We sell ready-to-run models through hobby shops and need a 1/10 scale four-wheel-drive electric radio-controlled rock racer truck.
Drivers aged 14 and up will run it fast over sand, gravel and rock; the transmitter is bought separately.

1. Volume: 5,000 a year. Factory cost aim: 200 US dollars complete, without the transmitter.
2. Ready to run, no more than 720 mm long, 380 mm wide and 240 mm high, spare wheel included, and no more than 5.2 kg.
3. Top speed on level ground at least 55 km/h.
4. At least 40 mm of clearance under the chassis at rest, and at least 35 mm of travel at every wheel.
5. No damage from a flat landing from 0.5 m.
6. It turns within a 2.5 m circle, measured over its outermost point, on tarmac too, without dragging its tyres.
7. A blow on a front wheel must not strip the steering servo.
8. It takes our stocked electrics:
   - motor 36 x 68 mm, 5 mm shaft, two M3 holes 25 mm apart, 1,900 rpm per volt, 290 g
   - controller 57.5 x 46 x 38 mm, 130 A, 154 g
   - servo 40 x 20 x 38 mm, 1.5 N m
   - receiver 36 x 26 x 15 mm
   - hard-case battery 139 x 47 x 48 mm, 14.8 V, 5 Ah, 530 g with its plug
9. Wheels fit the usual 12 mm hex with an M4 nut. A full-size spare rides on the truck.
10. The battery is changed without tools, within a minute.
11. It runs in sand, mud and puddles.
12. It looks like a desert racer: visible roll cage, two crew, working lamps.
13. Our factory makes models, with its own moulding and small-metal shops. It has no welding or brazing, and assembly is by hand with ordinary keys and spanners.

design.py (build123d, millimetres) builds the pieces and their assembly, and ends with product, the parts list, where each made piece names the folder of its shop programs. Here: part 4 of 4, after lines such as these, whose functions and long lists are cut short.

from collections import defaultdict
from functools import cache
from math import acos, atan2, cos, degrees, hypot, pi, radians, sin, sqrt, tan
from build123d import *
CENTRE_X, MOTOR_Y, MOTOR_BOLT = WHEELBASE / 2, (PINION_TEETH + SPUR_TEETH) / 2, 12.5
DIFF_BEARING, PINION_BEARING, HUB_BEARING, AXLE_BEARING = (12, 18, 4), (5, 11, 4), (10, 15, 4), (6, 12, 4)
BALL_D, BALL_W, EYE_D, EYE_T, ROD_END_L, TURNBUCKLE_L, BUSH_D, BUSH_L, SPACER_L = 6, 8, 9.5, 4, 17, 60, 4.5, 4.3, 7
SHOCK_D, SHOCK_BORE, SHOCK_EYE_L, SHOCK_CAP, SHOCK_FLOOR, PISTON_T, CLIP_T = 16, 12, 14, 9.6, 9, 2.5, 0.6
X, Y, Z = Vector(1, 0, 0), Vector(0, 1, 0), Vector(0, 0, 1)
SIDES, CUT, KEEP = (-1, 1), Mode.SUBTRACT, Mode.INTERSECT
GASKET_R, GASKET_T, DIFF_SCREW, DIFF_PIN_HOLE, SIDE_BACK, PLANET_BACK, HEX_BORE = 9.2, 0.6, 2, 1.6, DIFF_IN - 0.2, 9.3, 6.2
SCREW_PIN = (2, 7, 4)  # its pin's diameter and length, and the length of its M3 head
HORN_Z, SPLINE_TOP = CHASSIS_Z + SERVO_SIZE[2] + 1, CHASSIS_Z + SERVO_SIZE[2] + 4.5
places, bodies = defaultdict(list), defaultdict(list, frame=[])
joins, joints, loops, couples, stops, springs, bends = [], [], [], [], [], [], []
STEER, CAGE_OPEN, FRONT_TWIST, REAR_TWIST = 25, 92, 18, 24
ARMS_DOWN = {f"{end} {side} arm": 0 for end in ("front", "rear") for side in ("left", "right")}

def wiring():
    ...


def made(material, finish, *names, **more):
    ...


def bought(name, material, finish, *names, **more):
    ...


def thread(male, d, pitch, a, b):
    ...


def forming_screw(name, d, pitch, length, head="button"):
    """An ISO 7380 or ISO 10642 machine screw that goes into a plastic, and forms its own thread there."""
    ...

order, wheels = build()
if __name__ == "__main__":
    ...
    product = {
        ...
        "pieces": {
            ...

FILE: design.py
            **made("free-cutting steel 11SMnPb30", "zinc steel", "Bush"),
            **made("cold-heading steel C10C", "zinc steel", "Steering post"),
            **made("spring steel", "steel", "Front spring", "Rear spring", "Saver spring"),
            **bought("brushless motor 3668, 28000 rpm, 14.8 V 1500 W", "aluminium", "black paint", "Motor", grams=290,
                     threads=[thread(False, 3, 0.5, (0, s * MOTOR_BOLT, 0), (0, s * MOTOR_BOLT, 6)) for s in SIDES]),
            **bought("brushless motor 3668, 28000 rpm, 14.8 V 1500 W", "steel", "steel", "Motor shaft"),
            **bought("waterproof servo 6 V 1.5 N m, 23 teeth", "ABS", "black plastic", "Servo", grams=50),
            **bought("waterproof servo 6 V 1.5 N m, 23 teeth", "brass", "brass", "Servo shaft", threads=[thread(False, 3, 0.5, Z * SPLINE_TOP, Z * (SPLINE_TOP - 9))]),
            **bought("waterproof brushless speed controller 130 A 14.8 V with fan, switch, 6 V 4 A supply, low-voltage cut-off and overload protection",
                     "ABS", "black plastic", "Controller", grams=154),
            **bought("waterproof 2.4 GHz six-channel receiver 6 V", "ABS", "black plastic", "Receiver", grams=12),
            # Such a pack has no fuse or protection board: the controller guards it, and it is charged outside the truck.
            **bought("hard-case lithium polymer battery 14.8 V 5000 mAh 50C", "ABS", "dark grey plastic", "Battery", grams=520),
            **bought("keyed battery plug 5 mm 120 A", "PA6", "orange plastic", "Battery plug", grams=10),
            **bought("hook-and-loop strap 20 mm", "fabric", "black fabric", "Strap", flexible=True),
            **{name: piece for kind, size in (("Diff", DIFF_BEARING), ("Pinion", PINION_BEARING), ("Hub", HUB_BEARING), ("Axle", AXLE_BEARING)) for name, piece in
               bought("sealed ball bearing {} x {} x {}".format(*size), "steel", "steel", kind + " bearing outer", kind + " bearing inner").items()},
            **bought("wide-angle ball link M3 x 17, 26 degrees each way", "PA6", "black plastic", "Rod end",
                     threads=[thread(False, 3, 0.5, X * ROD_END_L, X * (ROD_END_L - 8))]),
            **bought("wide-angle ball link M3 x 17, 26 degrees each way", "steel", "steel", "Rod end ball"),
            **bought("ball link M3 x 14", "PA6", "black plastic", "Shock eye", threads=[thread(False, 3, 0.5, X * SHOCK_EYE_L, X * (SHOCK_EYE_L - 8))]),
            **bought("ball link M3 x 14", "steel", "steel", "Shock eye ball"),
            **bought("spherical plain bearing 3 x 8 x 4", "steel", "steel", "Eye bearing", "Eye bearing ball"),
            **bought("button head screw M3x45", "steel", "blackened steel", "Outer pin", threads=[thread(True, 3, 0.5, Z * -34, Z * -45)]),
            **bought("hardened and ground hinge pin 3x55", "bearing steel 100Cr6", "steel", "Hinge pin"),
            **{name: bought("hardened dowel pin ISO 8734 " + size, "bearing steel 100Cr6", "steel", name)[name] for name, size in (
                ("Diff pin", "1.5x8"), ("Drive pin", "2x10"), ("Joint pin", "2x12"), ("Dogbone pin", "2.5x10"))},
            **bought("screw pin M3 x 2 x 11", "steel", "blackened steel", "Coupler screw, thread lock", threads=[thread(True, 3, 0.5, Z * 0, Z * SCREW_PIN[2])]),
            **bought("shim ring DIN 988 5x10x0.1", "spring steel", "steel", "Diff shim"),
            **bought("large washer ISO 7093 M3", "stainless steel 304", "stainless steel", "Eye washer"),
            **bought("flanged nylon-insert locknut M4", "steel", "zinc steel", "Wheel nut", threads=[thread(False, 4, 0.7, Z * 0, Z * 3.8)]),
            # One of a turnbuckle's threads is left-handed, and so is the thread that it forms in its rod end
            **bought(f"turnbuckle M3x{TURNBUCKLE_L}", "steel", "steel", "Turnbuckle", threads=[thread(True, 3, 0.5, Z * s * 18, Z * s * TURNBUCKLE_L / 2) for s in SIDES]),
            **{name: {"bought": standard} for name, standard in {
                "Diff O-ring": "ORING 5x1.5", "Shaft O-ring": "ORING 3x1.5", "Cap O-ring": "ORING 11x2", "E-clip": "DIN6799 2.3", "Set screw, thread lock": "ISO4026 M3x3",
                "Locknut M3": "ISO10511 M3", "Saver nut": "ISO4035 M8x1",
                "Flat bolt 3x12": "ISO10642 M3x12", "Flat bolt 3x10, thread lock": "ISO10642 M3x10"}.items()},
            **{name: {"bought": "ISO7380 M" + name[5:9], "finish": "blackened steel"} for name in places if name.startswith("Bolt")},
            **{name: forming_screw(name, 3, 0.5, int(name[8:]))[name] for name in places if name.startswith("Screw")},
            **forming_screw("Flat screw 3x10", 3, 0.5, 10, "countersunk"),
            **forming_screw("Flat screw 3x16", 3, 0.5, 16, "countersunk"),
            **forming_screw("Spare screw", 4, 0.7, 12),
            **forming_screw("Diff screw", DIFF_SCREW, 0.4, 10, "countersunk"),
            **forming_screw("Lever screw", 2.5, 0.45, 10),
        },
        "bodies": bodies, "joins": joins, "joints": joints, "loops": loops, "couples": couples, "stops": stops, "springs": springs, "bends": bends,
        "cables": wiring(), "order": order,

        "rolls": {"along": [-1, 0, 0], "wheels": wheels, "driven_by": "rear left wheel"},  # the motor drives all four
        "spec": {"size": [640, 343, 212], "grams": 4600, "volts": 14.8, "run_hours": 0.3, "use": "vehicle, outdoor", "loads": [{"joint": "motor", "newton_metres": 0.65}],
                 "work": [{"drive": "servo", "by": "motor", "out": "front left spindle", "travel": 49, "newtons": 300, "rated": 1500}]},
        "show": [{"light": True, "seconds": 0.4}] + [{"move": {**ARMS_DOWN, "cage": 0, **move}, "seconds": seconds} for move, seconds in (
            ({"front left arm": 21, "rear right arm": 21}, 0.6), ({"front right arm": 21, "rear left arm": 21}, 0.7), ({"servo": STEER}, 0.7), ({"servo": -STEER}, 0.9),
            ({"servo": 0}, 0.5), ({"motor": 4000}, 2.5))],
    }
